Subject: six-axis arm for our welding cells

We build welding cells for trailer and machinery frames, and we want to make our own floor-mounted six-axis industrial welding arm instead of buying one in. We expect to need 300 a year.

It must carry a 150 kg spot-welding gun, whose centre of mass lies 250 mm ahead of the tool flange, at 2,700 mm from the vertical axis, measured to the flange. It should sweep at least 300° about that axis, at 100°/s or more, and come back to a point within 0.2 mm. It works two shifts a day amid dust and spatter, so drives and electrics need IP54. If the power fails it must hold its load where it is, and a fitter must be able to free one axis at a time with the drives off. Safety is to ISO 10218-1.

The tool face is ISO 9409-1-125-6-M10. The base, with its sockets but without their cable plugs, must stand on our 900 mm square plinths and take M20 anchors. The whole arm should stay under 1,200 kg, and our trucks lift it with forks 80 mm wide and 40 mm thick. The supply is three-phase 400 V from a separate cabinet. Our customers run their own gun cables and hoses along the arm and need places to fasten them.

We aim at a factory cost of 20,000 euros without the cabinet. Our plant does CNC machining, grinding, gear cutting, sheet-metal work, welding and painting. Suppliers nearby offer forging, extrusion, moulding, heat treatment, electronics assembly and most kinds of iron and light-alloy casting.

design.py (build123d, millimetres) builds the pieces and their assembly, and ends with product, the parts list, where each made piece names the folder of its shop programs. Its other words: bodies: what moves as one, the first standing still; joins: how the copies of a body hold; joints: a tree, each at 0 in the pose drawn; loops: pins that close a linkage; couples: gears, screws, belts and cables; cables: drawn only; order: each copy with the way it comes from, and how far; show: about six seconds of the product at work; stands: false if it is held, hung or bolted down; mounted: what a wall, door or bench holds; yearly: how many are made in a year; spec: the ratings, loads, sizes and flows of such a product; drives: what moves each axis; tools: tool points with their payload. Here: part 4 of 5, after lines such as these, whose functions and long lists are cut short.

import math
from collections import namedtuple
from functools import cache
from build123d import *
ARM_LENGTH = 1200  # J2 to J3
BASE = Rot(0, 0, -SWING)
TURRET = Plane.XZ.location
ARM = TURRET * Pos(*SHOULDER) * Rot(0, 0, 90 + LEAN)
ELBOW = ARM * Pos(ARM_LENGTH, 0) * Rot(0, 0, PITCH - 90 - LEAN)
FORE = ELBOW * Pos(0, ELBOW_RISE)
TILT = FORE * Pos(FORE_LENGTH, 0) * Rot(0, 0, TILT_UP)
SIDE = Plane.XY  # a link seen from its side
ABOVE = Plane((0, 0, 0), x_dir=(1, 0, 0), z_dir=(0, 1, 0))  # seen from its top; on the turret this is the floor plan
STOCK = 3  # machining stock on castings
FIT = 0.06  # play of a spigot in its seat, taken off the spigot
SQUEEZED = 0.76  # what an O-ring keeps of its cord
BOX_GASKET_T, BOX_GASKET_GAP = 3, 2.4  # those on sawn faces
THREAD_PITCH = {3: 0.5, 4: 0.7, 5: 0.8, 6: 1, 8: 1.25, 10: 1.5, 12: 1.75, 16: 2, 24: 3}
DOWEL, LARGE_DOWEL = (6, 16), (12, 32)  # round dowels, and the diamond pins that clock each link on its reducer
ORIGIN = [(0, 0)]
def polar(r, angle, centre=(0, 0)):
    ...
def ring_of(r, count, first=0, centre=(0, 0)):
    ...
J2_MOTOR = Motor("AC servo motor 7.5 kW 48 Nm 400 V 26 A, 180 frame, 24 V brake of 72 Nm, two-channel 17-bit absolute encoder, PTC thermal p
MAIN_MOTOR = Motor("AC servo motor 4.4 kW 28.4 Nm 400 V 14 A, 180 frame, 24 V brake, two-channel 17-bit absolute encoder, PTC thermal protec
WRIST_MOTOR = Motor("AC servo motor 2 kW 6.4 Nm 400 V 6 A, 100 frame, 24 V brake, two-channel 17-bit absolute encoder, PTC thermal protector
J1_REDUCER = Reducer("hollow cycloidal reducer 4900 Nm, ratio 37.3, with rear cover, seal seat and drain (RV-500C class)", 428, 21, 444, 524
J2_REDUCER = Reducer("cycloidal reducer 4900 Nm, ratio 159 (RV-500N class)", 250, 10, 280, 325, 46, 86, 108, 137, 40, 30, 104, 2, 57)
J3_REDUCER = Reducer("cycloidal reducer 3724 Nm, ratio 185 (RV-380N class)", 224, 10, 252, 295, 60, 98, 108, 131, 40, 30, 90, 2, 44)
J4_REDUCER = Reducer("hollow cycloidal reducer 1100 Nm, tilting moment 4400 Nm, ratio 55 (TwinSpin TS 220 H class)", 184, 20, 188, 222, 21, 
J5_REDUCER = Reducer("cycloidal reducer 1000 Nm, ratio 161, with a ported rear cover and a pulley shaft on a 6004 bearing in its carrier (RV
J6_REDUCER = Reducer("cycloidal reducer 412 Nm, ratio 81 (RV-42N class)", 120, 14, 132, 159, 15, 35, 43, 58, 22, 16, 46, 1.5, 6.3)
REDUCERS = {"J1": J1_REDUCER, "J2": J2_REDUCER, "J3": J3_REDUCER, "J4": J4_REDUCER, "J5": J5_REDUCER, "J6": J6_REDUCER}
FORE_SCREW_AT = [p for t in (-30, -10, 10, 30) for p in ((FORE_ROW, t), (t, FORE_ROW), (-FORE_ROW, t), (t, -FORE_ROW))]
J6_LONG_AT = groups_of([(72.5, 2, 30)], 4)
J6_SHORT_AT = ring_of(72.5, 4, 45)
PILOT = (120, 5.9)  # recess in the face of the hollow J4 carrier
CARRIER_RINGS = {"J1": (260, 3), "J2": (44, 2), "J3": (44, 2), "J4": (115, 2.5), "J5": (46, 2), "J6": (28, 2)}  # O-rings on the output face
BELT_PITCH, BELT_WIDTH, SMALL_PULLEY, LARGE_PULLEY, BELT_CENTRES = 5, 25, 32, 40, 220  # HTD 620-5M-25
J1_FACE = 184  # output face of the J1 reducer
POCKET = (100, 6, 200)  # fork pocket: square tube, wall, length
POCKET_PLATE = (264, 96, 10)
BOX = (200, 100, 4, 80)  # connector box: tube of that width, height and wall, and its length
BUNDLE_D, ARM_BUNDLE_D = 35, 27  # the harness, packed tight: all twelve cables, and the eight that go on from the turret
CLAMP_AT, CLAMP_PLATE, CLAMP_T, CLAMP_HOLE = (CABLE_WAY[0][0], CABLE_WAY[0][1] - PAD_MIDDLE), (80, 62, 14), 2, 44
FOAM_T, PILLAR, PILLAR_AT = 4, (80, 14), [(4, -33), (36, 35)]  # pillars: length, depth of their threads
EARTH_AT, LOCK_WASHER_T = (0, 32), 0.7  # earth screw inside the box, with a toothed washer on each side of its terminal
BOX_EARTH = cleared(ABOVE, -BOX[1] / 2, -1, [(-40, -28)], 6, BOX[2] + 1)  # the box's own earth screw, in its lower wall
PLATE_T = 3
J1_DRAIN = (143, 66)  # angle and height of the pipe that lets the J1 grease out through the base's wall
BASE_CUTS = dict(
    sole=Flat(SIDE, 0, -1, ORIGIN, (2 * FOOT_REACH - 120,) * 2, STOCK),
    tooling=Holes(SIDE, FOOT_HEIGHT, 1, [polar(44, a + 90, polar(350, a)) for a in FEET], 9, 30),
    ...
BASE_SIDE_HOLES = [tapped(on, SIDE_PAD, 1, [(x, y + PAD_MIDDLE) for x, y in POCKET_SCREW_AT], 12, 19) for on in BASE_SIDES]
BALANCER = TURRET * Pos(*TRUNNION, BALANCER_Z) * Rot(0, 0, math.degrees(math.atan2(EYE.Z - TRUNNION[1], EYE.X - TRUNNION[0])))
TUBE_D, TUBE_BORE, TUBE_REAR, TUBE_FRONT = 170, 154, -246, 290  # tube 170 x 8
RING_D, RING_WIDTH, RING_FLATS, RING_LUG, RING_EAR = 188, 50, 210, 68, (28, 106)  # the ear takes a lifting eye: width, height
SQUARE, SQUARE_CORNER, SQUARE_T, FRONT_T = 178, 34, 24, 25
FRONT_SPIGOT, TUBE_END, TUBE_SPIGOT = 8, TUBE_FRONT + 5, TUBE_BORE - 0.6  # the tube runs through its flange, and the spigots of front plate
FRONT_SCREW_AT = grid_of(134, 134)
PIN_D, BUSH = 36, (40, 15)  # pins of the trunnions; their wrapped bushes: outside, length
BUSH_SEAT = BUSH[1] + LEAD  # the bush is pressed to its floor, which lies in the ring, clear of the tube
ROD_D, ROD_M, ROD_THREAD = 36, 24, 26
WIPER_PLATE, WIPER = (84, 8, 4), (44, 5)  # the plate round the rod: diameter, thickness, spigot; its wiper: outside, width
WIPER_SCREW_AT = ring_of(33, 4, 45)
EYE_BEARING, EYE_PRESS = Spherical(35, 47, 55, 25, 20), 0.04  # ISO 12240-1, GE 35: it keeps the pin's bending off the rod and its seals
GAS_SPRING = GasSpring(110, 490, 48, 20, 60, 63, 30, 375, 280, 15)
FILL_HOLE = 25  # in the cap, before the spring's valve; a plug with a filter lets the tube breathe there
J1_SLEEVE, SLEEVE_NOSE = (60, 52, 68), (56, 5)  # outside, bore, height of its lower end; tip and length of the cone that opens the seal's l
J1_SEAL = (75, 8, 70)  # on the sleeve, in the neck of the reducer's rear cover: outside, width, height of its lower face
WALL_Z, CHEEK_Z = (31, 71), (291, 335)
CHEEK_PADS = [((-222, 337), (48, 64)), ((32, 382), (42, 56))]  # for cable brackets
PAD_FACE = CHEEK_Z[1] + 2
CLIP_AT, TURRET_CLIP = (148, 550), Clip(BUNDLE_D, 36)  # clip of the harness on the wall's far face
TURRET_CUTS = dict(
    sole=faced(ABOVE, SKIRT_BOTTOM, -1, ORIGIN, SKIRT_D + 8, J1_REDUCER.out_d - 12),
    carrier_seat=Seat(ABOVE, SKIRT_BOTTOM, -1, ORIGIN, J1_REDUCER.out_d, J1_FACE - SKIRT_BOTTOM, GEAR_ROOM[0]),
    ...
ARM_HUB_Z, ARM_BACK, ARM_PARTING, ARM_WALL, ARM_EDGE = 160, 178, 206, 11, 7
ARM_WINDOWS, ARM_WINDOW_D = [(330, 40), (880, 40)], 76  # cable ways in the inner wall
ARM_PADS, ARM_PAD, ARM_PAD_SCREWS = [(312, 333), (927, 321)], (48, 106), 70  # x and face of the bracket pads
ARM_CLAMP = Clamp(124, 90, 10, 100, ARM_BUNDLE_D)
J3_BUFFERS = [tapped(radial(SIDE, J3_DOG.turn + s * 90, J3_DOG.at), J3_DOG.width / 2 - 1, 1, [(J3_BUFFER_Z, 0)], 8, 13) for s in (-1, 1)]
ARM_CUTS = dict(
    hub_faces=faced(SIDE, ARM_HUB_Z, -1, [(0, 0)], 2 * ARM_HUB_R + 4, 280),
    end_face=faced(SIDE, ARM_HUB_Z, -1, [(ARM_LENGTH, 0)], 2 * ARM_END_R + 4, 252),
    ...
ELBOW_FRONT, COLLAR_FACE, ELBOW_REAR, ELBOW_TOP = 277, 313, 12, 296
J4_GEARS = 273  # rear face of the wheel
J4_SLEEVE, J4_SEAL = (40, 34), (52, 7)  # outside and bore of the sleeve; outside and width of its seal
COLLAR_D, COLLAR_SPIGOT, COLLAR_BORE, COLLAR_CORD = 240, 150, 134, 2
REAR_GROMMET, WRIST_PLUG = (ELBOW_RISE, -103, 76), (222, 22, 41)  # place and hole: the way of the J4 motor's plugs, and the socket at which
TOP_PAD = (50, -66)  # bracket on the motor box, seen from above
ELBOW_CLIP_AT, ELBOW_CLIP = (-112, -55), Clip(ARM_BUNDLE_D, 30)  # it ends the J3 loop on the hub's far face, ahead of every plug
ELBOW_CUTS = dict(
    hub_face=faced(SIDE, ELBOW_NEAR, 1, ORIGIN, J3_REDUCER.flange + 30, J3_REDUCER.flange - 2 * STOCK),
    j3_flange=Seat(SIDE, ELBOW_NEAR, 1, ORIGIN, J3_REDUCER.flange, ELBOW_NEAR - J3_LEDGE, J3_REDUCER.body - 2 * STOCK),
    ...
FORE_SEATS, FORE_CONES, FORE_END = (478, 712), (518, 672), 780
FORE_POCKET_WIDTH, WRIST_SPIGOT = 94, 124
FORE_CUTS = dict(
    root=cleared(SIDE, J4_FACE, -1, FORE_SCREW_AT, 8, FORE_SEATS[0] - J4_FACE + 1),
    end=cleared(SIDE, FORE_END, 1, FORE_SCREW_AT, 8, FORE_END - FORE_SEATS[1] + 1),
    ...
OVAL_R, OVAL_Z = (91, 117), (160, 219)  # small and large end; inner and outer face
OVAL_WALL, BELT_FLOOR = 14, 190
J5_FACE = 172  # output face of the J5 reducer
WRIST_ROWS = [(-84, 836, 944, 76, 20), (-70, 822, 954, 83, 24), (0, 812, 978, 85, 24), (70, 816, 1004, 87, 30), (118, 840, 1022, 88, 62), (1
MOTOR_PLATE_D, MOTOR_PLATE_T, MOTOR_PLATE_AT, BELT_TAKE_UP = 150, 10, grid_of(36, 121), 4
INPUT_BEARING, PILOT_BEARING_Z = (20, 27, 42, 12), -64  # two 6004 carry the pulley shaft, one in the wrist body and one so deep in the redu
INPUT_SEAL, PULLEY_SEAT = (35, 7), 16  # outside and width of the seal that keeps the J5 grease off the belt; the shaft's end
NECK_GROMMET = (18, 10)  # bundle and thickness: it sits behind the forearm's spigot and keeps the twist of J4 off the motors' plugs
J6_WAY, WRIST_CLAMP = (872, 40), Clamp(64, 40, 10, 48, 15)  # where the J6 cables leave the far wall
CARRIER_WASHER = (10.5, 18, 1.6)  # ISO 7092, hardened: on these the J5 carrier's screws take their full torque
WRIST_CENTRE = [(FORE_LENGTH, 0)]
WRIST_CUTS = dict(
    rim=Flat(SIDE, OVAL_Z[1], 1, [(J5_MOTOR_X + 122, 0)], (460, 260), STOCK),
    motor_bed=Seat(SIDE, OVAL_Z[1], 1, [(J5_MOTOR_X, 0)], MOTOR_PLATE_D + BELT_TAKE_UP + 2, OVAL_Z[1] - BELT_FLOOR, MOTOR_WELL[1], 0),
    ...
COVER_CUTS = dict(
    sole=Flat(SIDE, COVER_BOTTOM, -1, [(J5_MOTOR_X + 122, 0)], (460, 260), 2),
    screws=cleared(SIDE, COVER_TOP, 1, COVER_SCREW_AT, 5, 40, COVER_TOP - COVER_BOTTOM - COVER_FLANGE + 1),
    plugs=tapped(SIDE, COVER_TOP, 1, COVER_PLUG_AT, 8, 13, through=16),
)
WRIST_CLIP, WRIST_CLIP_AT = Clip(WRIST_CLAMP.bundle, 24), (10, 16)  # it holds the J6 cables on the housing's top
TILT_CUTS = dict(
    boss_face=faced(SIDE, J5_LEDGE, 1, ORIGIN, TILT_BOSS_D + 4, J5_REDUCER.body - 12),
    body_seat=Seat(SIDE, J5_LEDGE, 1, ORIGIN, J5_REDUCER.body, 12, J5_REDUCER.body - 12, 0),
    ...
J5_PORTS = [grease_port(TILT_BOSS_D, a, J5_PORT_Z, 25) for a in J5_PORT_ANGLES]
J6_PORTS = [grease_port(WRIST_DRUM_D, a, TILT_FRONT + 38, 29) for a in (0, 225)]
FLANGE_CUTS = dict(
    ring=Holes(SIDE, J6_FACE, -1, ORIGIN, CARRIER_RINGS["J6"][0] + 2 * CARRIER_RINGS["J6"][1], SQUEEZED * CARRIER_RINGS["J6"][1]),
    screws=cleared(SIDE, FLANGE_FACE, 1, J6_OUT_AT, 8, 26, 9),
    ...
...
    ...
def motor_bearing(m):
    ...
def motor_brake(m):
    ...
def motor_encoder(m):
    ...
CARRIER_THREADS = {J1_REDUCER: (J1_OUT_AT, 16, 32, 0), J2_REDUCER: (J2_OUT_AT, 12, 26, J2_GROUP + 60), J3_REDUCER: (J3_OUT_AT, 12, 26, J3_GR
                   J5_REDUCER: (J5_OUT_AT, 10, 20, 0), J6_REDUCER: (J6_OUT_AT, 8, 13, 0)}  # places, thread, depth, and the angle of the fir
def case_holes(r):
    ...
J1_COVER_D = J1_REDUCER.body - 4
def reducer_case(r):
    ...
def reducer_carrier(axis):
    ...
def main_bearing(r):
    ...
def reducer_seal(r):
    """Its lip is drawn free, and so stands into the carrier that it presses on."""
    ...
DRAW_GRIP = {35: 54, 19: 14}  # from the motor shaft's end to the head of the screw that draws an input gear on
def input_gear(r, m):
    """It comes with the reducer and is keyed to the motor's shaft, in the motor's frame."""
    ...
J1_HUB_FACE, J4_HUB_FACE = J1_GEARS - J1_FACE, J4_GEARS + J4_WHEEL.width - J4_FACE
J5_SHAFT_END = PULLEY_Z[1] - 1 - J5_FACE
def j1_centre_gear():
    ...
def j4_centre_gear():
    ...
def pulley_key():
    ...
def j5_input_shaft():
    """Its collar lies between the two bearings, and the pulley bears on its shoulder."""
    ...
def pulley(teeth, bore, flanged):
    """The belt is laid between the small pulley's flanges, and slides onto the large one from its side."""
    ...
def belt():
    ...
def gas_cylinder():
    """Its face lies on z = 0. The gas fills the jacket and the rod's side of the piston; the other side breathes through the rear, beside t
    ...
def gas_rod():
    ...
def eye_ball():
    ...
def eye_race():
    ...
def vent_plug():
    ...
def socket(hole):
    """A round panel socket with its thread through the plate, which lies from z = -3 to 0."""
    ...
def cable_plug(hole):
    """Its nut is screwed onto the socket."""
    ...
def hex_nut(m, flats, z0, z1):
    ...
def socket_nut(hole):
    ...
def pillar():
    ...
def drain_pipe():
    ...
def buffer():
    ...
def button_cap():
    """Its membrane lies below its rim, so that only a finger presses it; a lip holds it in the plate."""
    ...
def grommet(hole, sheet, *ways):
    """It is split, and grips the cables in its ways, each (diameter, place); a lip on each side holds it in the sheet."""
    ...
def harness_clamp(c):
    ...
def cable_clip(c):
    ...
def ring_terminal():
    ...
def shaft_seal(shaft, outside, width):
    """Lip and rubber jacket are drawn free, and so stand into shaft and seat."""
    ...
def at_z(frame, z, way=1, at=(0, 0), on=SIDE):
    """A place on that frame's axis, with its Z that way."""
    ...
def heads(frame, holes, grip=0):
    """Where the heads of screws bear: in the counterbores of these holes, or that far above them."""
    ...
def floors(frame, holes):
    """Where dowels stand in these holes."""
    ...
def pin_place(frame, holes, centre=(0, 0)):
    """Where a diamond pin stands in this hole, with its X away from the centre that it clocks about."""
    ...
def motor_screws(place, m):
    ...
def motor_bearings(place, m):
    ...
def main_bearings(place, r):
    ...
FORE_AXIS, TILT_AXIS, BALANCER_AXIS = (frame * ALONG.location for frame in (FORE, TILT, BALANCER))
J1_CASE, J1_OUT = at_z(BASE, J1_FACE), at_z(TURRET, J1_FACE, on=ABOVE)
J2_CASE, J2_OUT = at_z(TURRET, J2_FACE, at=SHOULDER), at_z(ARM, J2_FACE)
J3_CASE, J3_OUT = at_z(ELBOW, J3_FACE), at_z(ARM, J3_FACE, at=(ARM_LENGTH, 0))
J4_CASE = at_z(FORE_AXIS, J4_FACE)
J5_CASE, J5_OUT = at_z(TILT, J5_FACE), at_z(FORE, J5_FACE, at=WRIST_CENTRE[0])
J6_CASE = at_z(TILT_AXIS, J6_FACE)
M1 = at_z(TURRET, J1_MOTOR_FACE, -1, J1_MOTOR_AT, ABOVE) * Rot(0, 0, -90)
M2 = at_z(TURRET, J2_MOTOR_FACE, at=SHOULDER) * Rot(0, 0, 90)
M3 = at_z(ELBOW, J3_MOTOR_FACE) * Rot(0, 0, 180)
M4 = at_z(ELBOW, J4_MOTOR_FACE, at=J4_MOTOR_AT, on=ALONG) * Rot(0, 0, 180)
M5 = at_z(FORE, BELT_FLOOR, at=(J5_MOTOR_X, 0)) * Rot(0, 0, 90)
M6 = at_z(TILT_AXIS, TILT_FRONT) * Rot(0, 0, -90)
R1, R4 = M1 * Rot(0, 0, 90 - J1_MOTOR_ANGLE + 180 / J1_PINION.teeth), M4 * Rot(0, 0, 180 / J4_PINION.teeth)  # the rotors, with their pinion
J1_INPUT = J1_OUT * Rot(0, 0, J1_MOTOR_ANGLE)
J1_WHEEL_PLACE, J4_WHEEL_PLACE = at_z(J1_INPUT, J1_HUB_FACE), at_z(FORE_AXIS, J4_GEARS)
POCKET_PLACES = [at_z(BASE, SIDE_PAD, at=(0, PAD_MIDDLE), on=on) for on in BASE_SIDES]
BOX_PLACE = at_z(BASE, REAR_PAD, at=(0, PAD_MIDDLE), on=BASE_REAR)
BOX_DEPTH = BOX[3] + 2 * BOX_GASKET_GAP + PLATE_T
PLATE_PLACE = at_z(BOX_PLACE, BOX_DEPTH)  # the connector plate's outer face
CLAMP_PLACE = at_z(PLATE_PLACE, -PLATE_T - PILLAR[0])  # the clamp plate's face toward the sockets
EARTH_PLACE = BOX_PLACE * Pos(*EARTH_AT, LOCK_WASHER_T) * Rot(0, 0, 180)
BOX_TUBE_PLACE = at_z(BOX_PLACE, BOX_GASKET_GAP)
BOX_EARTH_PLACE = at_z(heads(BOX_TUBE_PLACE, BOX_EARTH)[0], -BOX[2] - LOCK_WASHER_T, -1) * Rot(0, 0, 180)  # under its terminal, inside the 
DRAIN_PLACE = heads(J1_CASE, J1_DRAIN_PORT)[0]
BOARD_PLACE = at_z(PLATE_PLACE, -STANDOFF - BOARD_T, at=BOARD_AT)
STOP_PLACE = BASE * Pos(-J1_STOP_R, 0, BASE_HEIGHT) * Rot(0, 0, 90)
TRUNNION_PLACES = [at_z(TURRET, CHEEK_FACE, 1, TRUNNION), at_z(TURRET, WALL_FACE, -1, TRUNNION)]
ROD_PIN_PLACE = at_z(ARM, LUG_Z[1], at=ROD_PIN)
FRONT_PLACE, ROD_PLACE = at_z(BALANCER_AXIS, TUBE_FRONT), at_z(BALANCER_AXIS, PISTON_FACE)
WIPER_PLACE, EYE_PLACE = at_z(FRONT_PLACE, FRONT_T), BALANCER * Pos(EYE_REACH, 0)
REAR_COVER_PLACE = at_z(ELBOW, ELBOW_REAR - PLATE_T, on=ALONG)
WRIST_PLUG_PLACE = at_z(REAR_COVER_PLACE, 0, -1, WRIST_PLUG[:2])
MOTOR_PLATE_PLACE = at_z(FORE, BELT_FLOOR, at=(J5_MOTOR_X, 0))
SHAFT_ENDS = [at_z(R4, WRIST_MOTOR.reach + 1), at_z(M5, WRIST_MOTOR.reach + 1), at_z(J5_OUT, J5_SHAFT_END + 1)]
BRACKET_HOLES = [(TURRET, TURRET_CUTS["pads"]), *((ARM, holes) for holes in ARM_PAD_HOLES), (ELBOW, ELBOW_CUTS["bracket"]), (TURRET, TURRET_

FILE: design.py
GREASE_HOLES = [(TURRET, TURRET_CUTS["j1_grease"]), (TURRET, TURRET_CUTS["j2_grease"]), (ELBOW, ELBOW_CUTS["j3_grease"]), (FORE_AXIS, J4_PORT), *((TILT, port) for port in J5_PORTS), *((TILT_AXIS, port) for port in J6_PORTS)]
GREASE_PLUGS = [p for frame, holes in GREASE_HOLES for p in heads(frame, holes)] + [at_z(DRAIN_PLACE, DRAIN_PIPE)]
PLUG_HOLES = [(ELBOW, ELBOW_CUTS["plug"]), (BALANCER_AXIS, RING_EYE), (BASE, BASE_CUTS["mark"]), (TILT, TILT_CUTS["plug"]), (ELBOW, ELBOW_CUTS["spare"]), (FORE, WRIST_CUTS["spare"])]
BUFFER_HOLES = [(TURRET, TURRET_CUTS["buffers"]), *((STOP_PLACE, holes) for holes in J1_BUFFERS), *((ARM, holes) for holes in J3_BUFFERS)]
BUFFERS = [p for frame, holes in BUFFER_HOLES for p in heads(frame, holes)]
SMALL_PINS = [pin_place(TILT, TILT_CUTS["pin"]), *(pin_place(FORE_AXIS, FORE_CUTS[end]) for end in ("root_dowel", "end_dowel")), pin_place(FORE, WRIST_CUTS["dowel"], *WRIST_CENTRE), pin_place(TILT_AXIS, FLANGE_CUTS["carrier_dowel"])]
LARGE_PINS = [pin_place(TURRET, TURRET_CUTS["dowel"]._replace(depth=LARGE_DOWEL[1] / 2)), pin_place(ARM, ARM_CUTS["j2_dowel"]), pin_place(ARM, ARM_CUTS["j3_dowel"], (ARM_LENGTH, 0)),
              pin_place(BASE, BASE_CUTS["stop_pin"], *BASE_CUTS["stop_dowel"].at)]
CLAMP_HOLES = [(ARM, ARM_CUTS["clamps"], ARM_CLAMP), (FORE, WRIST_CUTS["clamp"], WRIST_CLAMP)]
CLAMP_PLACES = [at_z(ARM, ARM_BACK, -1, at) for at in ARM_WINDOWS]


def bracket_place(frame, b, z, at, turn=0, on=SIDE):
    return at_z(frame, z, 1, at, on) * Rot(0, 0, turn) * Pos(-b.screw_x, 0)


SWIVEL_PLACE = bracket_place(ARM, SWIVEL_BRACKET, ARM_CUTS["swivel"].z, (ARM_CUTS["swivel"].at[0][0], 0))


def ring_on(place, z, way, bore, cord):
    """An O-ring in the step or recess that begins at z."""
    return at_z(place, z + way * SQUEEZED * cord / 2) * o_ring(bore, cord)


def case_ring(place, r):
    return ring_on(place, -r.back, -1, r.body, r.cord)


# ================================================================ assembly
if __name__ == "__main__":
    fork_pocket, pocket_plate, trunnion_pin = make_fork_pocket(), make_pocket_plate(), make_trunnion_pin()
    box_gasket, clamp, terminal, plate_washer = make_box_gasket(), harness_clamp(ARM_CLAMP), ring_terminal(), tube(6.4, 12, 0, 1.6)
    dowel, large_dowel = (turned(broken([(0, 0), (d, 0), (d, length), (0, length)], d / 10)) for d, length in (DOWEL, LARGE_DOWEL))
    bush, wrist_washer, rubber_buffer, cap, standoff = tube(PIN_D, BUSH[0], 0, BUSH[1]), tube(6.6, 27, 0, 2.5), buffer(), button_cap(), tube(3, 4.2, 0, STANDOFF)
    lock_washer, post, stud = plate(round_of(11), LOCK_WASHER_T, (6.4, ORIGIN), (1.6, ring_of(5.3, 8))), pillar(), turned([(0, 0), (6, 0), (6, 11.4), (4.8, 12), (0, 12)])
    carrier_washer = tube(*CARRIER_WASHER[:2], 0, CARRIER_WASHER[2])
    assembly = Compound(children=[
        BASE * make_base(),  # Base-1
        *[p * pocket_plate for p in POCKET_PLACES],  # Pocket plate
        *[p * Pos(-POCKET[2] / 2, 0, POCKET_PLATE[2] + POCKET[0] / 2) * Rot(0, 90, 0) * fork_pocket for p in POCKET_PLACES],  # Fork pocket
        *[p * cap_screw(12, 25) for holes in BASE_SIDE_HOLES for p in heads(BASE, holes, POCKET_PLATE[2])],  # Pocket screw
        *[at_z(BOX_PLACE, z) * box_gasket for z in (0, BOX_DEPTH - PLATE_T - BOX_GASKET_T)],  # Box gasket
        BOX_TUBE_PLACE * make_connector_box(),  # Connector box-1
        *[p * terminal for p in (EARTH_PLACE, BOX_EARTH_PLACE)],  # Earth terminal
        *[at_z(p, z) * lock_washer for p, other in ((EARTH_PLACE, 1), (BOX_EARTH_PLACE, -BOX[2] - 2 * LOCK_WASHER_T)) for z in (-LOCK_WASHER_T, other)],  # Earth washer
        at_z(EARTH_PLACE, 1 + LOCK_WASHER_T) * cap_screw(6, 12),  # Earth screw-1
        heads(BOX_TUBE_PLACE, BOX_EARTH, LOCK_WASHER_T)[0] * cap_screw(6, 16),  # Box earth screw-1
        at_z(BOX_EARTH_PLACE, 1) * hex_nut(6, 10, 0, 5.2),  # Earth nut-1
        at_z(CLAMP_PLACE, -CLAMP_T) * make_clamp_plate(),  # Clamp plate-1
        at_z(CLAMP_PLACE, -CLAMP_T - FOAM_T) * make_clamp_gasket(),  # Clamp gasket-1
        CLAMP_PLACE * Pos(*CLAMP_AT) * grommet(CLAMP_HOLE, CLAMP_T, (BUNDLE_D, (0, 0))),  # Base grommet-1
        *[at_z(CLAMP_PLACE, -CLAMP_T, at=p) * stud for p in PILLAR_AT],  # Clamp stud
        *[CLAMP_PLACE * Pos(*p) * post for p in PILLAR_AT],  # Pillar
        *[PLATE_PLACE * Pos(*p) * button_screw(6, 12) for p in PILLAR_AT],  # Pillar screw
        at_z(PLATE_PLACE, -PLATE_T) * make_connector_plate(),  # Connector plate-1
        *[p * cap_screw(6, 100) for p in heads(BASE, BASE_CUTS["box"], BOX_DEPTH)],  # Box screw
        PLATE_PLACE * Pos(*POWER_PLUG[:2]) * socket(POWER_PLUG[2]),  # Power socket-1
        PLATE_PLACE * Pos(*POWER_PLUG[:2]) * socket_nut(POWER_PLUG[2]),  # Power socket nut-1
        PLATE_PLACE * Pos(*SIGNAL_PLUG[:2]) * socket(SIGNAL_PLUG[2]),  # Signal socket-1
        PLATE_PLACE * Pos(*SIGNAL_PLUG[:2]) * socket_nut(SIGNAL_PLUG[2]),  # Signal socket nut-1
        *[at_z(PLATE_PLACE, 0, -1, p) * standoff for p in on_board(BOARD_SCREW_AT)],  # Standoff
        BOARD_PLACE * make_brake_board(),  # Brake board-1
        *[at_z(BOARD_PLACE, 0, -1, p) * button_screw(3, 8) for p in BOARD_SCREW_AT],  # Board screw
        *[PLATE_PLACE * Pos(*p) * cap for p in on_board(BUTTON_AT)],  # Button cap
        STOP_PLACE * make_stop_block(),  # Stop block-1
        *[p * cap_screw(12, 40) for p in heads(STOP_PLACE, STOP_CUTS["screws"])],  # Stop screw
        floors(BASE, BASE_CUTS["stop_dowel"])[0] * large_dowel,  # Large dowel-1
        *[p * diamond_pin(*LARGE_DOWEL) for p in LARGE_PINS],  # Large diamond pin
        *[p * button_screw(8, 10) for frame, holes in PLUG_HOLES for p in heads(frame, holes)],  # Plug
        *[p * set_screw(10, 10) for p in GREASE_PLUGS],  # Grease plug
        DRAIN_PLACE * drain_pipe(),  # Drain pipe-1
        J1_CASE * reducer_case(J1_REDUCER),  # J1 reducer case-1
        J1_OUT * reducer_carrier("J1"),  # J1 reducer carrier-1
        *[p * main_bearing(J1_REDUCER) for p in main_bearings(J1_CASE, J1_REDUCER)],  # J1 main bearing
        J1_CASE * reducer_seal(J1_REDUCER),  # J1 output seal-1
        J1_INPUT * j1_centre_gear(),  # J1 input gear-1
        *[p * cap_screw(16, 55) for p in heads(J1_CASE, case_holes(J1_REDUCER))],  # J1 case screw
        J1_WHEEL_PLACE * make_j1_wheel(),  # J1 wheel-1
        *[p * cap_screw(8, 35) for p in heads(J1_WHEEL_PLACE, J1_WHEEL_HOLES)],  # J1 wheel screw
        at_z(BASE, J1_SEAL[2]) * shaft_seal(J1_SLEEVE[0], *J1_SEAL[:2]),  # J1 sleeve seal-1
        ring_on(J1_OUT, 0, 1, *CARRIER_RINGS["J1"]),  # J1 carrier ring-1
        TURRET * make_turret(),  # Turret-1
        at_z(TURRET, WALL_Z[0], -1, CLIP_AT) * cable_clip(TURRET_CLIP),  # Cable clip-1
        Location() * make_j1_sleeve(),  # J1 sleeve-1
        *[p * cap_screw(16, 50) for p in heads(TURRET, TURRET_CUTS["carrier"])],  # Turret screw
        *[p * rubber_buffer for p in BUFFERS],  # Buffer
        *[p * motor_case(MAIN_MOTOR) for p in (M1, M3)],  # Main motor case
        *[p * motor_stator(MAIN_MOTOR) for p in (M1, M3)],  # Main motor stator
        *[p * motor_rotor(MAIN_MOTOR) for p in (R1, M3)],  # Main motor rotor
        *[p * motor_bearing(MAIN_MOTOR) for place in (M1, M3) for p in motor_bearings(place, MAIN_MOTOR)],  # Main motor bearing
        *[p * motor_brake(MAIN_MOTOR) for p in (M1, M3)],  # Main motor brake
        *[p * motor_encoder(MAIN_MOTOR) for p in (M1, M3)],  # Main motor encoder
        *[motor_seal(p, MAIN_MOTOR) for p in (M1, M3)],  # Main motor seal
        M2 * motor_case(J2_MOTOR),  # Shoulder motor case-1
        M2 * motor_stator(J2_MOTOR),  # Shoulder motor stator-1
        M2 * motor_rotor(J2_MOTOR),  # Shoulder motor rotor-1
        *[p * motor_bearing(J2_MOTOR) for p in motor_bearings(M2, J2_MOTOR)],  # Shoulder motor bearing
        M2 * motor_brake(J2_MOTOR),  # Shoulder motor brake-1
        M2 * motor_encoder(J2_MOTOR),  # Shoulder motor encoder-1
        motor_seal(M2, J2_MOTOR),  # Shoulder motor seal-1
        *[p * motor_case(WRIST_MOTOR) for p in (M4, M5, M6)],  # Wrist motor case
        *[p * motor_stator(WRIST_MOTOR) for p in (M4, M5, M6)],  # Wrist motor stator
        *[p * motor_rotor(WRIST_MOTOR) for p in (R4, M5, M6)],  # Wrist motor rotor
        *[p * motor_bearing(WRIST_MOTOR) for place in (M4, M5, M6) for p in motor_bearings(place, WRIST_MOTOR)],  # Wrist motor bearing
        *[p * motor_brake(WRIST_MOTOR) for p in (M4, M5, M6)],  # Wrist motor brake
        *[p * motor_encoder(WRIST_MOTOR) for p in (M4, M5, M6)],  # Wrist motor encoder
        *[motor_seal(p, WRIST_MOTOR) for p in (M4, M5, M6)],  # Wrist motor seal
        *[p * cap_screw(12, 40) for place in (M1, M2, M3) for p in motor_screws(place, MAIN_MOTOR)],  # Main motor screw
        *[p * cap_screw(8, 25) for place in (M4, M6) for p in motor_screws(place, WRIST_MOTOR)],  # Wrist motor screw
        *[p * cap_screw(8, 20) for p in motor_screws(M5, WRIST_MOTOR)],  # J5 motor screw
        *[ring_on(p, 0, 1, MAIN_MOTOR.spigot, MAIN_MOTOR.cord) for p in (M1, M2, M3)],  # Main motor ring
        *[ring_on(p, 0, 1, WRIST_MOTOR.spigot, WRIST_MOTOR.cord) for p in (M4, M6)],  # Wrist motor ring
        R1 * make_j1_pinion(),  # J1 pinion-1
        at_z(R1, MAIN_MOTOR.reach + 1) * tube(9, 45, 0, 3),  # J1 end washer-1
        at_z(R1, MAIN_MOTOR.reach + 4) * cap_screw(8, 20),  # J1 end screw-1
        J2_CASE * reducer_case(J2_REDUCER),  # J2 reducer case-1
        J2_OUT * reducer_carrier("J2"),  # J2 reducer carrier-1
        *[p * main_bearing(J2_REDUCER) for p in main_bearings(J2_CASE, J2_REDUCER)],  # J2 main bearing
        J2_CASE * reducer_seal(J2_REDUCER),  # J2 output seal-1
        M2 * input_gear(J2_REDUCER, J2_MOTOR),  # J2 input gear-1
        case_ring(J2_CASE, J2_REDUCER),  # J2 case ring-1
        *[p * cap_screw(12, 50) for p in heads(J2_CASE, case_holes(J2_REDUCER))],  # J2 case screw
        *[at_z(p, MAIN_MOTOR.reach + DRAW_GRIP[MAIN_MOTOR.shaft]) * cap_screw(8, 70) for p in (M2, M3)],  # Draw screw
        ARM * make_lower_arm(),  # Lower arm-1
        ring_on(J2_OUT, 0, 1, *CARRIER_RINGS["J2"]),  # J2 carrier ring-1
        ring_on(J3_OUT, 0, 1, *CARRIER_RINGS["J3"]),  # J3 carrier ring-1
        *[p * clamp for p in CLAMP_PLACES],  # Harness clamp
        *[p * cap_screw(6, 20) for frame, holes, c in CLAMP_HOLES for p in heads(frame, holes, c.thickness)],  # Clamp screw
        *[p * cap_screw(12, 45) for p in heads(ARM, ARM_CUTS["j2_bolts"])],  # Shoulder screw
        *[p * cap_screw(12, 45) for p in heads(ARM, ARM_CUTS["j3_bolts"])],  # Elbow screw
        heads(ARM, ARM_CUTS["plug"])[0] * button_screw(10, 12),  # Hub plug-1
        BALANCER_AXIS * make_balancer_tube(),  # Balancer tube-1
        BALANCER_AXIS * make_balancer_cap(),  # Balancer cap-1
        BALANCER_AXIS * make_trunnion_ring(),  # Trunnion ring-1
        at_z(FRONT_PLACE, FRONT_SPIGOT - SQUARE_T) * make_balancer_flange(),  # Balancer flange-1
        FRONT_PLACE * make_front_plate(),  # Front plate-1
        *[at_z(FRONT_PLACE, FRONT_T, at=p) * cap_screw(12, 40) for p in FRONT_SCREW_AT],  # Front screw
        FRONT_PLACE * gas_cylinder(),  # Gas spring cylinder-1
        ROD_PLACE * gas_rod(),  # Gas spring rod-1
        at_z(BALANCER_AXIS, TUBE_REAR - 14, -1) * vent_plug(),  # Vent plug-1
        WIPER_PLACE * make_wiper_plate(),  # Wiper plate-1
        at_z(WIPER_PLACE, WIPER_FLOOR) * shaft_seal(ROD_D, *WIPER),  # Rod wiper-1
        *[p * cap_screw(6, 45) for p in heads(WIPER_PLACE, WIPER_HOLES)],  # Cylinder screw
        EYE_PLACE * make_rod_eye(),  # Rod eye-1
        heads(EYE_PLACE, EYE_LOCK)[0] * set_screw(8, 12),  # Lock screw-1
        *[at_z(BALANCER, way * (RING_FLATS / 2 - BUSH_SEAT), way) * bush for way in (1, -1)],  # Trunnion bush
        EYE_PLACE * eye_race(),  # Eye bearing outer-1
        EYE_PLACE * eye_ball(),  # Eye bearing inner-1
        *[p * trunnion_pin for p in TRUNNION_PLACES],  # Trunnion pin
        *[p * cap_screw(8, 25) for place in TRUNNION_PLACES for p in heads(place, TRUNNION_HOLES)],  # Trunnion screw
        ROD_PIN_PLACE * make_rod_pin(),  # Rod pin-1
        *[p * cap_screw(6, 20) for p in heads(ROD_PIN_PLACE, ROD_PIN_HOLES)],  # Rod pin screw
        J3_CASE * reducer_case(J3_REDUCER),  # J3 reducer case-1
        J3_OUT * reducer_carrier("J3"),  # J3 reducer carrier-1
        *[p * main_bearing(J3_REDUCER) for p in main_bearings(J3_CASE, J3_REDUCER)],  # J3 main bearing
        J3_CASE * reducer_seal(J3_REDUCER),  # J3 output seal-1
        M3 * input_gear(J3_REDUCER, MAIN_MOTOR),  # J3 input gear-1
        case_ring(J3_CASE, J3_REDUCER),  # J3 case ring-1
        *[p * cap_screw(10, 50) for p in heads(J3_CASE, case_holes(J3_REDUCER))],  # J3 case screw
        ELBOW * make_elbow_housing(),  # Elbow housing-1
        heads(ELBOW, ELBOW_CUTS["clip"])[0] * cable_clip(ELBOW_CLIP),  # Elbow clip-1
        REAR_COVER_PLACE * make_rear_cover(),  # Rear cover-1
        at_z(REAR_COVER_PLACE, 0, -1, REAR_GROMMET[:2]) * grommet(REAR_GROMMET[2], PLATE_T, (9, (-22, 0)), (6, (22, 0))),  # Large grommet-1
        WRIST_PLUG_PLACE * socket(WRIST_PLUG[2]),  # Wrist socket-1
        WRIST_PLUG_PLACE * socket_nut(WRIST_PLUG[2]),  # Wrist socket nut-1
        WRIST_PLUG_PLACE * cable_plug(WRIST_PLUG[2]),  # Wrist plug-1
        *[p * button_screw(6, 12) for p in heads(ELBOW, ELBOW_CUTS["cover"], PLATE_T)],  # Rear cover screw
        at_z(FORE_AXIS, J4_GEARS - 11 - J4_SEAL[1]) * shaft_seal(J4_SLEEVE[0], *J4_SEAL),  # Sleeve seal-1
        R4 * make_j4_pinion(),  # J4 pinion-1
        J4_WHEEL_PLACE * make_j4_wheel(),  # J4 wheel-1
        *[at_z(J4_WHEEL_PLACE, 0, -1, p) * cap_screw(5, 25) for p in J4_WHEEL_HOLES.at],  # J4 wheel screw
        FORE_AXIS * make_collar(),  # Collar-1
        ring_on(FORE_AXIS, COLLAR_FACE, -1, COLLAR_SPIGOT, COLLAR_CORD),  # Collar seal-1
        FORE_AXIS * make_collar_ring(),  # Collar ring-1
        *[p * set_screw(5, 8) for holes in COLLAR_LOCKS for p in heads(FORE_AXIS, holes, -FIT / 2)],  # Ring screw
        J4_CASE * reducer_case(J4_REDUCER),  # J4 reducer case-1
        J4_CASE * reducer_carrier("J4"),  # J4 reducer carrier-1
        *[p * main_bearing(J4_REDUCER) for p in main_bearings(J4_CASE, J4_REDUCER)],  # J4 main bearing
        J4_CASE * reducer_seal(J4_REDUCER),  # J4 output seal-1
        J4_CASE * j4_centre_gear(),  # J4 input gear-1
        case_ring(J4_CASE, J4_REDUCER),  # J4 case ring-1
        *[p * cap_screw(8, 120) for p in heads(J4_CASE, case_holes(J4_REDUCER))],  # J4 case screw
        ring_on(J4_CASE, -PILOT[1], 1, *CARRIER_RINGS["J4"]),  # J4 carrier ring-1
        FORE_AXIS * make_forearm(),  # Forearm-1
        FORE_AXIS * make_j4_sleeve(),  # J4 sleeve-1
        *[at_z(FORE_AXIS, FORE_SEATS[0], 1, p) * cap_screw(8, 55) for p in FORE_SCREW_AT],  # Forearm screw
        *[at_z(FORE_AXIS, FORE_SEATS[1], -1, p) * cap_screw(8, 85) for p in FORE_SCREW_AT],  # Wrist screw
        FORE * make_wrist_body(),  # Wrist body-1
        at_z(FORE_AXIS, FORE_END + 5) * tube(NECK_GROMMET[0], WRIST_SPIGOT + 2.4, 0, NECK_GROMMET[1]),  # Neck grommet-1
        at_z(FORE, WRIST_ROWS[0][0], -1, J6_WAY) * harness_clamp(WRIST_CLAMP),  # Wrist clamp-1
        at_z(FORE, BELT_FLOOR + STOCK, -1, WRIST_CENTRE[0]) * shaft_seal(INPUT_BEARING[0], *INPUT_SEAL),  # Input seal-1
        J5_OUT * tube(*INPUT_BEARING[:2], 0, INPUT_BEARING[3]),  # Input bearing inner-1
        J5_OUT * tube(INPUT_BEARING[1] + 0.1, INPUT_BEARING[2], 0, INPUT_BEARING[3]),  # Input bearing outer-1
        J5_CASE * reducer_case(J5_REDUCER),  # J5 reducer case-1
        J5_OUT * reducer_carrier("J5"),  # J5 reducer carrier-1
        *[p * main_bearing(J5_REDUCER) for p in main_bearings(J5_CASE, J5_REDUCER)],  # J5 main bearing
        J5_CASE * reducer_seal(J5_REDUCER),  # J5 output seal-1
        J5_OUT * j5_input_shaft(),  # J5 input gear-1
        at_z(J5_OUT, PILOT_BEARING_Z) * tube(INPUT_BEARING[0], INPUT_BEARING[2], 0, INPUT_BEARING[3]),  # J5 pilot bearing-1
        J5_OUT * pulley_key(),  # Pulley key-1
        case_ring(J5_CASE, J5_REDUCER),  # J5 case ring-1
        ring_on(J5_OUT, 0, 1, *CARRIER_RINGS["J5"]),  # J5 carrier ring-1
        *[p * cap_screw(8, 50) for p in heads(J5_CASE, case_holes(J5_REDUCER))],  # J5 case screw
        *[p * carrier_washer for p in heads(FORE, WRIST_CUTS["bolts"])],  # J5 carrier washer
        *[p * cap_screw(10, 35) for p in heads(FORE, WRIST_CUTS["bolts"], CARRIER_WASHER[2])],  # J5 carrier screw
        MOTOR_PLATE_PLACE * make_motor_plate(),  # Motor plate-1
        *[p * plate_washer for p in heads(FORE, WRIST_CUTS["plate"], MOTOR_PLATE_T)],  # Motor plate washer
        *[p * cap_screw(6, 25) for p in heads(FORE, WRIST_CUTS["plate"], MOTOR_PLATE_T + 1.6)],  # Motor plate screw
        at_z(M5, -BELT_FLOOR) * pulley(SMALL_PULLEY, WRIST_MOTOR.shaft, True),  # Small pulley-1
        at_z(J5_OUT, -J5_FACE) * pulley(LARGE_PULLEY, PULLEY_SEAT, False),  # Large pulley-1
        *[p * wrist_washer for p in SHAFT_ENDS],  # End washer
        *[at_z(p, 2.5) * cap_screw(6, 16) for p in SHAFT_ENDS],  # End screw
        FORE * belt(),  # Belt-1
        at_z(FORE, OVAL_Z[1]) * make_cover_gasket(),  # Cover gasket-1
        FORE * make_oval_cover(),  # Oval cover-1
        *[p * cap_screw(5, 16) for p in heads(FORE, COVER_CUTS["screws"])],  # Cover screw
        *[p * button_screw(8, 8) for p in heads(FORE, COVER_CUTS["plugs"])],  # Cover plug
        TILT * make_tilt_housing(),  # Tilt housing-1
        heads(TILT, TILT_CUTS["clip"])[0] * Rot(0, 0, -90) * cable_clip(WRIST_CLIP),  # Wrist clip-1
        floors(TILT, TILT_CUTS["dowel"])[0] * dowel,  # Dowel-1
        *[p * diamond_pin(*DOWEL) for p in SMALL_PINS],  # Diamond pin
        TILT_AXIS * make_wrist_drum(),  # Wrist drum-1
        J6_CASE * reducer_case(J6_REDUCER),  # J6 reducer case-1
        J6_CASE * reducer_carrier("J6"),  # J6 reducer carrier-1
        *[p * main_bearing(J6_REDUCER) for p in main_bearings(J6_CASE, J6_REDUCER)],  # J6 main bearing
        J6_CASE * reducer_seal(J6_REDUCER),  # J6 output seal-1
        M6 * input_gear(J6_REDUCER, WRIST_MOTOR),  # J6 input gear-1
        case_ring(J6_CASE, J6_REDUCER),  # J6 case ring-1
        at_z(M6, WRIST_MOTOR.reach + DRAW_GRIP[WRIST_MOTOR.shaft]) * cap_screw(6, 25),  # J6 draw screw-1

        *[p * cap_screw(6, 100) for p in heads(J6_CASE, case_holes(J6_REDUCER)._replace(at=J6_LONG_AT))],  # Drum screw
        *[p * cap_screw(6, 25) for p in heads(J6_CASE, case_holes(J6_REDUCER)._replace(at=J6_SHORT_AT))],  # J6 case screw
        ring_on(J6_CASE, 0, 1, *CARRIER_RINGS["J6"]),  # J6 carrier ring-1
        TILT_AXIS * make_tool_flange(),  # Tool flange-1
        *[p * cap_screw(8, 25) for p in heads(TILT_AXIS, FLANGE_CUTS["screws"])],  # Flange screw
        bracket_place(ARM, LOWER_BRACKET, ARM_PADS[0][1], (ARM_PADS[0][0], 0)) * make_lower_bracket(),  # Lower bracket-1
        bracket_place(ARM, UPPER_BRACKET, ARM_PADS[1][1], (ARM_PADS[1][0], 0), 180) * make_upper_bracket(),  # Upper bracket-1
        bracket_place(TURRET, CHEEK_BRACKET, PAD_FACE, CHEEK_PADS[1][0], 180) * make_cheek_bracket(),  # Cheek bracket-1
        bracket_place(ELBOW, TOP_BRACKET, ELBOW_CUTS["bracket"].z, TOP_PAD, 0, ABOVE) * make_top_bracket(),  # Top bracket-1
        SWIVEL_PLACE * make_swivel_bracket(),  # Swivel bracket-1
        at_z(SWIVEL_PLACE, SWIVEL_BRACKET.riser, at=SWIVEL_PAD_AT) * make_swivel_pad(),  # Swivel pad-1
        *[p * button_screw(4, 12) for p in heads(SWIVEL_PLACE, SWIVEL_HOLES, SWIVEL_PAD[2])],  # Pad screw
        at_z(TURRET, PAD_FACE, at=CHEEK_PADS[0][0]) * make_cable_tab(),  # Cable tab-1
        *[p * button_screw(8, 12) for frame, holes in BRACKET_HOLES for p in heads(frame, holes, SHEET_T)],  # Bracket screw
        *[p * button_screw(6, 12) for p in heads(ARM, ARM_CUTS["swivel"], SHEET_T)],  # Swivel screw
    ])


# ================================================================ product
def copies(name, first, last=0):
    """Name-1 to Name-first, or Name-first to Name-last."""
    return [f"{name}-{k}" for k in (range(first, last + 1) if last else range(1, first + 1))]


def one(*names):
    return [f"{name}-1" for name in names]


def spot(place, x=0, y=0, z=0):
    return [round(v, 3) for v in (place * Pos(x, y, z)).position]


def way(place, x=0, y=0, z=1):
    return [round(v, 6) for v in ((place * Pos(x, y, z)).position - place.position).normalized()]


def threads(at, m, z0, z1, male=False, pitch=0):
    return [{"male": male, "d": m, "pitch": pitch or THREAD_PITCH[m], "from": [x, y, z0], "to": [x, y, z1]} for x, y in at]


WHITE, BLACK, STEEL, DARK = "#f1f1ee paint", "#151515 paint", "steel", "blackened steel"
MADE = {
    "ductile iron": {"Base": BLACK, "Turret": WHITE, "Lower arm": WHITE, "Tilt housing": WHITE},
    "aluminium A356": {"Elbow housing": WHITE, "Forearm": WHITE, "Wrist body": WHITE, "Oval cover": "#262626 paint"},  # the foundry treats them to T6
    "aluminium 6061-T6": {"Wrist drum": WHITE, "Collar": BLACK, "Collar ring": BLACK},
    "mild steel S235": {"Fork pocket": BLACK, "Pocket plate": BLACK, "Connector box": BLACK, "Connector plate": BLACK, "Clamp plate": "zinc steel", "Rear cover": BLACK, "Motor plate": "zinc steel", "Cable tab": BLACK,
                        "Lower bracket": BLACK, "Upper bracket": BLACK, "Cheek bracket": BLACK, "Top bracket": BLACK, "Swivel bracket": BLACK, "Swivel pad": BLACK},
    "structural steel S355": {"Balancer tube": BLACK, "Balancer cap": BLACK, "Trunnion ring": BLACK, "Balancer flange": BLACK, "Front plate": BLACK},
    "steel C45": {"Stop block": DARK, "Tool flange": DARK, "Rod eye": DARK, "Wiper plate": DARK, "J1 sleeve": DARK, "J4 sleeve": DARK},
    "alloy steel 42CrMo4": {"Trunnion pin": DARK, "Rod pin": DARK},
    "case-hardening steel 16MnCr5": {"J1 wheel": STEEL, "J1 pinion": STEEL, "J4 wheel": STEEL, "J4 pinion": STEEL},
    "rubber NBR": {"Cover gasket": "black rubber", "Box gasket": "black rubber"},
    "foam": {"Clamp gasket": "black rubber"},  # closed-cell EPDM, self-adhesive
    "FR4": {"Brake board": "green plastic"},
}
# Cap screws are class 12.9, zinc-flake coated or black, tightened to torque and set in thread-locking compound; those that bear on aluminium get 60% of the usual torque.
CAP_SCREWS = {"Earth screw": "M6x12", "Box earth screw": "M6x16", "Clamp screw": "M6x20", "Pocket screw": "M12x25", "Box screw": "M6x100", "Stop screw": "M12x40", "J1 case screw": "M16x55", "J1 wheel screw": "M8x35", "Turret screw": "M16x50", "Main motor screw": "M12x40", "Wrist motor screw": "M8x25",
              "J5 motor screw": "M8x20", "J1 end screw": "M8x20", "J2 case screw": "M12x50", "Draw screw": "M8x70", "Shoulder screw": "M12x45", "Elbow screw": "M12x45", "Front screw": "M12x40", "Cylinder screw": "M6x45",
              "Trunnion screw": "M8x25", "Rod pin screw": "M6x20", "J3 case screw": "M10x50", "J4 wheel screw": "M5x25", "J4 case screw": "M8x120", "Forearm screw": "M8x55", "Wrist screw": "M8x85", "J5 case screw": "M8x50",
              "J5 carrier screw": "M10x35", "Motor plate screw": "M6x25", "End screw": "M6x16", "Cover screw": "M5x16", "J6 draw screw": "M6x25", "Drum screw": "M6x100", "J6 case screw": "M6x25", "Flange screw": "M8x25"}
BUTTON_SCREWS = {"Board screw": "M3x8", "Pillar screw": "M6x12", "Plug": "M8x10", "Hub plug": "M10x12", "Rear cover screw": "M6x12", "Cover plug": "M8x8", "Bracket screw": "M8x12", "Swivel screw": "M6x12", "Pad screw": "M4x12"}
MOTORS = {"Main": MAIN_MOTOR, "Shoulder": J2_MOTOR, "Wrist": WRIST_MOTOR}
MOTOR_OF = {"J1": ("Main", 1), "J2": ("Shoulder", 1), "J3": ("Main", 2), "J4": ("Wrist", 1), "J5": ("Wrist", 2), "J6": ("Wrist", 3)}


def bought(name, material, finish, kg, **more):
    return {"bought": name, "material": material, "finish": finish, "grams": round(1000 * kg), **more}


pieces = {name: {"folder": name.lower().replace(" ", "_"), "material": material, "finish": finish} for material, names in MADE.items() for name, finish in names.items()}
pieces |= {name: {"bought": f"ISO4762 {size}", "finish": DARK if name in ("Pocket screw", "Box screw", "Stop screw", "Main motor screw") else "zinc steel"} for name, size in CAP_SCREWS.items()}
pieces |= {name: {"bought": f"ISO7380 {size}", "finish": "zinc steel"} for name, size in BUTTON_SCREWS.items()}
for kind, m in MOTORS.items():
    pieces |= {
        f"{kind} motor case": bought(m.name, "aluminium", BLACK, 0.2 * m.kg),
        f"{kind} motor stator": bought(m.name, "steel", "copper", 0.42 * m.kg),
        f"{kind} motor rotor": bought(m.name, "steel", STEEL, 0.22 * m.kg, threads=threads(ORIGIN, m.end_m, m.reach, m.reach - 2.5 * m.end_m)),
        f"{kind} motor bearing": bought(m.name, "steel", STEEL, 0.015 * m.kg),
        f"{kind} motor brake": bought(m.name, "steel", DARK, 0.12 * m.kg),
        f"{kind} motor encoder": bought(m.name, "PBT-GF30", "blue plastic", 0.01 * m.kg),
        f"{kind} motor seal": bought(m.name, "rubber FKM", "#5a2a22 rubber", 0.001 * m.kg),
    }
INPUT_THREADS = {"J1": threads(J1_WHEEL_HOLES.at, 8, J1_HUB_FACE, J1_HUB_FACE - 14), "J4": threads(J4_WHEEL_HOLES.at, 5, J4_HUB_FACE, J4_HUB_FACE + 14), "J5": threads(ORIGIN, 6, J5_SHAFT_END, J5_SHAFT_END - 15)}
REDUCER_KG = {"J1": (25, 3.5, 7), "J2": (14, 1.3, 0.9), "J3": (11.5, 1, 0.9), "J4": (5.4, 0.6, 2), "J5": (5.3, 0.4, 0.35), "J6": (1.8, 0.17, 0.11)}  # case, one main bearing, input gear
for axis, r in REDUCERS.items():
    case, bearing, gear = REDUCER_KG[axis]
    at, m, depth, _ = CARRIER_THREADS[r]
    pieces |= {
        f"{axis} reducer case": bought(r.name, "steel", STEEL if axis in ("J1", "J5") else DARK, case),
        f"{axis} reducer carrier": bought(r.name, "steel", DARK if axis == "J1" else STEEL, r.kg - case - 2 * bearing - gear, threads=threads(at, m, 0, -depth)),
        f"{axis} main bearing": bought(r.name, "steel", STEEL, bearing),
        f"{axis} output seal": bought(r.name, "rubber FKM", "#5a2a22 rubber", 0.002 * r.kg),
        f"{axis} input gear": bought(r.name, "steel", STEEL, gear, threads=INPUT_THREADS.get(axis, [])),
    }
    pieces[f"{axis} carrier ring"] = {"bought": "ORING {}x{}".format(*CARRIER_RINGS[axis])}
    if r.cord:
        pieces[f"{axis} case ring"] = {"bought": f"ORING {r.body}x{r.cord}"}
pieces["J1 reducer case"]["threads"] = [{"male": False, "d": 10, "pitch": THREAD_PITCH[10], **{end: [*polar(J1_COVER_D / 2 - depth, J1_DRAIN[0]), J1_DRAIN[1] - J1_FACE] for end, depth in (("from", 0), ("to", 10))}}]
SOCKETS = {"Power": (POWER_PLUG, "round socket M58, 630 V, 3 poles 80 A, 6 poles 46 A, 9 poles 23 A, 10 poles 13 A and PE", 0.3), "Signal": (SIGNAL_PLUG, "round socket M25, 37 poles, 60 V 5 A", 0.15),
           "Wrist": (WRIST_PLUG, "round hybrid socket M40, 630 V, 6 poles 23 A, 4 poles 13 A, 16 screened poles 5 A and PE", 0.2)}
for kind, ((_, _, hole), name, kg) in SOCKETS.items():
    pieces[f"{kind} socket"] = bought(name, "zinc", "nickel", kg, threads=threads(ORIGIN, hole - 1, 0, -20, True, 1.5) + threads(ORIGIN, hole - 1, 4, 30, True, 1.5) * (kind == "Wrist"))
    pieces[f"{kind} socket nut"] = bought(f"lock nut M{hole - 1} x 1.5", "brass", "nickel", 0.015, threads=threads(ORIGIN, hole - 1, -PLATE_T, -PLATE_T - 5, False, 1.5))
GAS_SPRING_NAME = f"pull-type nitrogen gas spring for counterbalancing, bore {GAS_SPRING.bore}, rod {ROD_D}, stroke {GAS_SPRING.stroke}, 15.7 kN at 75 bar, with filling valve and burst disc"
EYE_BEARING_NAME = f"sealed spherical plain bearing GE {EYE_BEARING.bore} UK-2RS, {EYE_BEARING.bore} x {EYE_BEARING.d} x {EYE_BEARING.inner}"
pieces |= {
    "Main motor ring": {"bought": f"ORING {MAIN_MOTOR.spigot}x{MAIN_MOTOR.cord}"},
    "Wrist motor ring": {"bought": f"ORING {WRIST_MOTOR.spigot}x{WRIST_MOTOR.cord}"},
    "Collar seal": {"bought": f"ORING {COLLAR_SPIGOT}x{COLLAR_CORD}"},
    "Grease plug": {"bought": "ISO4026 M10x10", "finish": "zinc steel"},
    "Lock screw": {"bought": "ISO4026 M8x12", "finish": DARK},
    "Ring screw": {"bought": "ISO4026 M5x8", "finish": DARK},
    "Dowel": {"bought": "ISO2338 {}x{}".format(*DOWEL)},
    "Diamond pin": bought("hardened locating pin with a diamond head, {} x {}".format(*DOWEL), "steel", STEEL, 0.003),
    "Large dowel": bought("hardened dowel pin ISO 8734 {} x {}".format(*LARGE_DOWEL), "steel", STEEL, 0.028),
    "Large diamond pin": bought("hardened locating pin with a diamond head, {} x {}".format(*LARGE_DOWEL), "steel", STEEL, 0.021),
    "Earth nut": {"bought": "ISO4032 M6", "finish": "zinc steel"},
    "Drain pipe": bought(f"grease nipple extension M10 x {DRAIN_PIPE}", "steel", "zinc steel", 0.08, threads=threads(ORIGIN, 10, 0, -8, True) + threads(ORIGIN, 10, DRAIN_PIPE, DRAIN_PIPE - 12)),
    "Wrist plug": bought("round hybrid cable plug M40, keyed, with strain relief, 630 V 23 A", "zinc", "nickel", 0.25, threads=threads(ORIGIN, WRIST_PLUG[2] - 1, 14, 30, False, 1.5)),
    "Gas spring cylinder": bought(GAS_SPRING_NAME, "steel", DARK, 15, threads=threads(WIPER_SCREW_AT, 6, 0, -GAS_SPRING.thread)),
    "Gas spring rod": bought(GAS_SPRING_NAME, "steel", DARK, 3.8, threads=threads(ORIGIN, ROD_M, GAS_SPRING.rod, GAS_SPRING.rod + ROD_THREAD, True)),
    "Rod wiper": bought("rod wiper {} x {} x {}".format(ROD_D, *WIPER), "rubber NBR", "black rubber", 0.006),
    "Vent plug": bought(f"push-in vent plug with filter, for a {FILL_HOLE} mm hole", "rubber NBR", "black rubber", 0.008),
    "Eye bearing outer": bought(EYE_BEARING_NAME, "steel", STEEL, 0.11),
    "Eye bearing inner": bought(EYE_BEARING_NAME, "steel", "chrome", 0.12),
    "J5 pilot bearing": bought(J5_REDUCER.name, "steel", STEEL, 0.07),
    "Input seal": bought("radial shaft seal {} x {} x {}".format(INPUT_BEARING[0], *INPUT_SEAL), "rubber FKM", "#5a2a22 rubber", 0.008),
    "J5 carrier washer": bought("hardened washer ISO 7092, 300 HV, {} x {} x {}".format(*CARRIER_WASHER), "steel", "zinc steel", 0.002),
    "Motor plate washer": {"bought": "ISO7089 M6"},
    "Earth washer": {"bought": "toothed lock washer DIN 6797 A 6.4", "material": "steel", "finish": "zinc steel"},
    "Earth terminal": bought("ring terminal M6 for 4 mm2", "copper", "nickel", 0.002),
    **{name: bought(f"rubber-lined P-clip DIN 3016, {c.bundle} x 20", "steel", "zinc steel", kg) for name, c, kg in (("Cable clip", TURRET_CLIP, 0.045), ("Elbow clip", ELBOW_CLIP, 0.035), ("Wrist clip", WRIST_CLIP, 0.025))},
    **{name: bought(f"split cable-entry flange {c.length} x {c.width} with a strain-relief insert for a bundle of {c.bundle}", "PA6", "black plastic", kg)
       for name, c, kg in (("Harness clamp", ARM_CLAMP, 0.09), ("Wrist clamp", WRIST_CLAMP, 0.02))},
    "J1 sleeve seal": bought("radial shaft seal 60 x 75 x 8", "rubber NBR", "black rubber", 0.03),
    "Standoff": {"bought": f"STANDOFF M3x{STANDOFF}"},
    "Clamp stud": {"bought": "STUD M6x12"},
    "Pillar": bought(f"hexagon spacer M6 x {PILLAR[0]}, tapped at both ends", "steel", "zinc steel", 0.048, threads=threads(ORIGIN, 6, 0, PILLAR[1]) + threads(ORIGIN, 6, PILLAR[0], PILLAR[0] - PILLAR[1])),
    "Base grommet": bought(f"split strain-relief grommet for a bundle of {BUNDLE_D}, for a {CLAMP_HOLE} mm hole", "rubber NBR", "black rubber", 0.012),
    "Input bearing inner": {"bought": "BEARING 6004"},
    "Input bearing outer": {"bought": "BEARING 6004"},
    "Button cap": bought("silicone button cap with plunger, for a 13 mm hole", "silicone", "black rubber", 0.001),
    "Buffer": bought("polyurethane buffer 30 x 22 with M8 stud", "TPU", "#d8d6cc plastic", 0.03, threads=threads(ORIGIN, 8, 0, -10, True)),
    "Large grommet": bought("split strain-relief grommet for cables of 9 and 6, for a 76 mm hole", "rubber NBR", "black rubber", 0.03),
    "Neck grommet": bought(f"split strain-relief pipe seal for a bundle of {NECK_GROMMET[0]}, for a {WRIST_SPIGOT} mm bore", "rubber NBR", "black rubber", 0.14),
    "Pulley key": bought("parallel key DIN 6885 5 x 5 x 28", "steel", STEEL, 0.005),
    "Sleeve seal": bought("radial shaft seal 40 x 52 x 7", "rubber NBR", "black rubber", 0.015),
    "Trunnion bush": bought("wrapped plain bush 36 x 40 x 15, steel, bronze and PTFE", "steel", DARK, 0.028),
    "J1 end washer": bought("shaft end washer 9 x 45 x 3", "steel", STEEL, 0.035),
    "End washer": bought("shaft end washer 6.6 x 27 x 2.5", "steel", STEEL, 0.01),
    "Small pulley": bought(f"timing pulley HTD 5M, {SMALL_PULLEY} teeth, flanged, bore 19 with keyway", "aluminium", "aluminium", 0.15),
    "Large pulley": bought(f"timing pulley HTD 5M, {LARGE_PULLEY} teeth, bore {PULLEY_SEAT} with keyway", "aluminium", "aluminium", 0.26),
    "Belt": bought("timing belt HTD 620-5M-25", "rubber CR", "black rubber", 0.06),
}


def motor_fixed(axis):
    kind, k = MOTOR_OF[axis]
    return [f"{kind} motor {part}-{k}" for part in ("case", "stator", "brake", "encoder", "seal")] + copies(f"{kind} motor bearing", 2 * k - 1, 2 * k)


def rotor(axis):
    return "{} motor rotor-{}".format(*MOTOR_OF[axis])


def motor(axis):
    return [*motor_fixed(axis), rotor(axis)]


def reducer_fixed(axis):
    return [*one(f"{axis} reducer case", f"{axis} output seal"), *copies(f"{axis} main bearing", 2)]


def reducer(axis):
    return [*reducer_fixed(axis), *one(f"{axis} reducer carrier", f"{axis} input gear"), *one("J5 pilot bearing") * (axis == "J5")]


bodies = {
    "base": ["Base-1"],
    "turret": [*one("Turret", "J1 reducer carrier", "J1 sleeve", "J1 carrier ring", "J2 case ring", "Cheek bracket", "Cable tab", "Cable clip"), "Bracket screw-11", *copies("Grease plug", 2), *motor_fixed("J1"), *motor_fixed("J2"), *reducer_fixed("J2"), *copies("Turret screw", 20), *copies("Buffer", 2), "Large diamond pin-1",
               *copies("Main motor screw", 8), *copies("Main motor ring", 2), *copies("J2 case screw", 16), *copies("Trunnion pin", 2), *copies("Trunnion screw", 8), *copies("Bracket screw", 4)],
    "lower arm": [*one("Lower arm", "J2 reducer carrier", "J3 reducer carrier", "J2 carrier ring", "J3 carrier ring", "Hub plug", "Rod pin", "Eye bearing inner", "Lower bracket", "Upper bracket", "Swivel bracket"), *copies("Shoulder screw", 24), *copies("Elbow screw", 24),
                  *copies("Harness clamp", 2), *copies("Clamp screw", 4), *copies("Buffer", 5, 6), *copies("Large diamond pin", 2, 3), "Swivel pad-1", *copies("Pad screw", 4), *copies("Rod pin screw", 4), *copies("Bracket screw", 5, 8), *copies("Swivel screw", 2)],
    "elbow": [*one("Elbow housing", "J3 case ring", "J4 case ring", "Rear cover", "Large grommet", "Wrist socket", "Wrist socket nut", "Wrist plug", "Sleeve seal", "Collar", "Collar seal", "Collar ring", "Top bracket", "Wrist motor ring", "Elbow clip"), "Bracket screw-13", "Main motor ring-3", "Plug-1", "Plug-5", *motor_fixed("J3"), *motor_fixed("J4"),
              *reducer_fixed("J3"), *reducer_fixed("J4"), *copies("J3 case screw", 18), *copies("J4 case screw", 12), *copies("Main motor screw", 9, 12), *copies("Wrist motor screw", 4), *copies("Rear cover screw", 6), *copies("Bracket screw", 9, 10),
              *copies("Grease plug", 3, 6), *copies("Ring screw", 3)],
    "forearm": [*one("Forearm", "J4 reducer carrier", "J4 carrier ring", "J5 carrier ring", "J4 sleeve", "Wrist body", "Input bearing outer", "J5 reducer carrier", "Motor plate", "Belt", "Cover gasket", "Oval cover"), *motor_fixed("J5"), *copies("Forearm screw", 16),
                *copies("Wrist screw", 16), *copies("J5 carrier washer", 12), *copies("J5 carrier screw", 12), *copies("J5 motor screw", 4), *copies("Motor plate washer", 4), *copies("Motor plate screw", 4), *copies("Cover screw", 6), *copies("Cover plug", 2),
                *one("J5 pilot bearing", "Input seal", "Neck grommet", "Wrist clamp"), *copies("Clamp screw", 5, 6), *copies("Diamond pin", 2, 4), "Plug-6"],
    "wrist": [*one("Tilt housing", "Wrist drum", "J5 case ring", "J6 case ring", "Wrist clip"), "Wrist motor ring-2", "Plug-4", "Bracket screw-12", *copies("Grease plug", 7, 10), *motor_fixed("J6"), *reducer_fixed("J5"), *reducer_fixed("J6"), *copies("J5 case screw", 12),
              *copies("Wrist motor screw", 5, 8), *one("Dowel", "Diamond pin"), *copies("Drum screw", 8), *copies("J6 case screw", 4)],
    "flange": [*one("Tool flange", "J6 reducer carrier", "J6 carrier ring"), *copies("Flange screw", 12), "Diamond pin-5"],
    "balancer": [*one("Balancer tube", "Balancer cap", "Trunnion ring", "Balancer flange", "Front plate", "Gas spring cylinder", "Vent plug", "Wiper plate", "Rod wiper"), *copies("Front screw", 4), *copies("Cylinder screw", 4), *copies("Trunnion bush", 2), "Plug-2"],
    "balancer rod": one("Gas spring rod", "Rod eye", "Eye bearing outer", "Lock screw"),
    "J1 input": [*one("J1 input gear", "J1 wheel"), *copies("J1 wheel screw", 6)],
    "J1 rotor": [rotor("J1"), *one("J1 pinion", "J1 end washer", "J1 end screw")],
    "J2 rotor": [rotor("J2"), *one("J2 input gear", "Draw screw")],
    "J3 rotor": [rotor("J3"), "J3 input gear-1", "Draw screw-2"],
    "J4 input": [*one("J4 input gear", "J4 wheel"), *copies("J4 wheel screw", 6)],
    "J4 rotor": [rotor("J4"), *one("J4 pinion", "End washer", "End screw")],
    "J5 input": [*one("J5 input gear", "Pulley key", "Large pulley", "Input bearing inner"), "End washer-3", "End screw-3"],
    "J5 rotor": [rotor("J5"), "Small pulley-1", "End washer-2", "End screw-2"],
    "J6 rotor": [rotor("J6"), *one("J6 input gear", "J6 draw screw")],
}


def hinge(name, on, moves, place, z=0, **more):
    return {"name": name, "type": "hinge", "on": on, "moves": moves, "at": spot(place, z=z), "axis": way(place), **more}
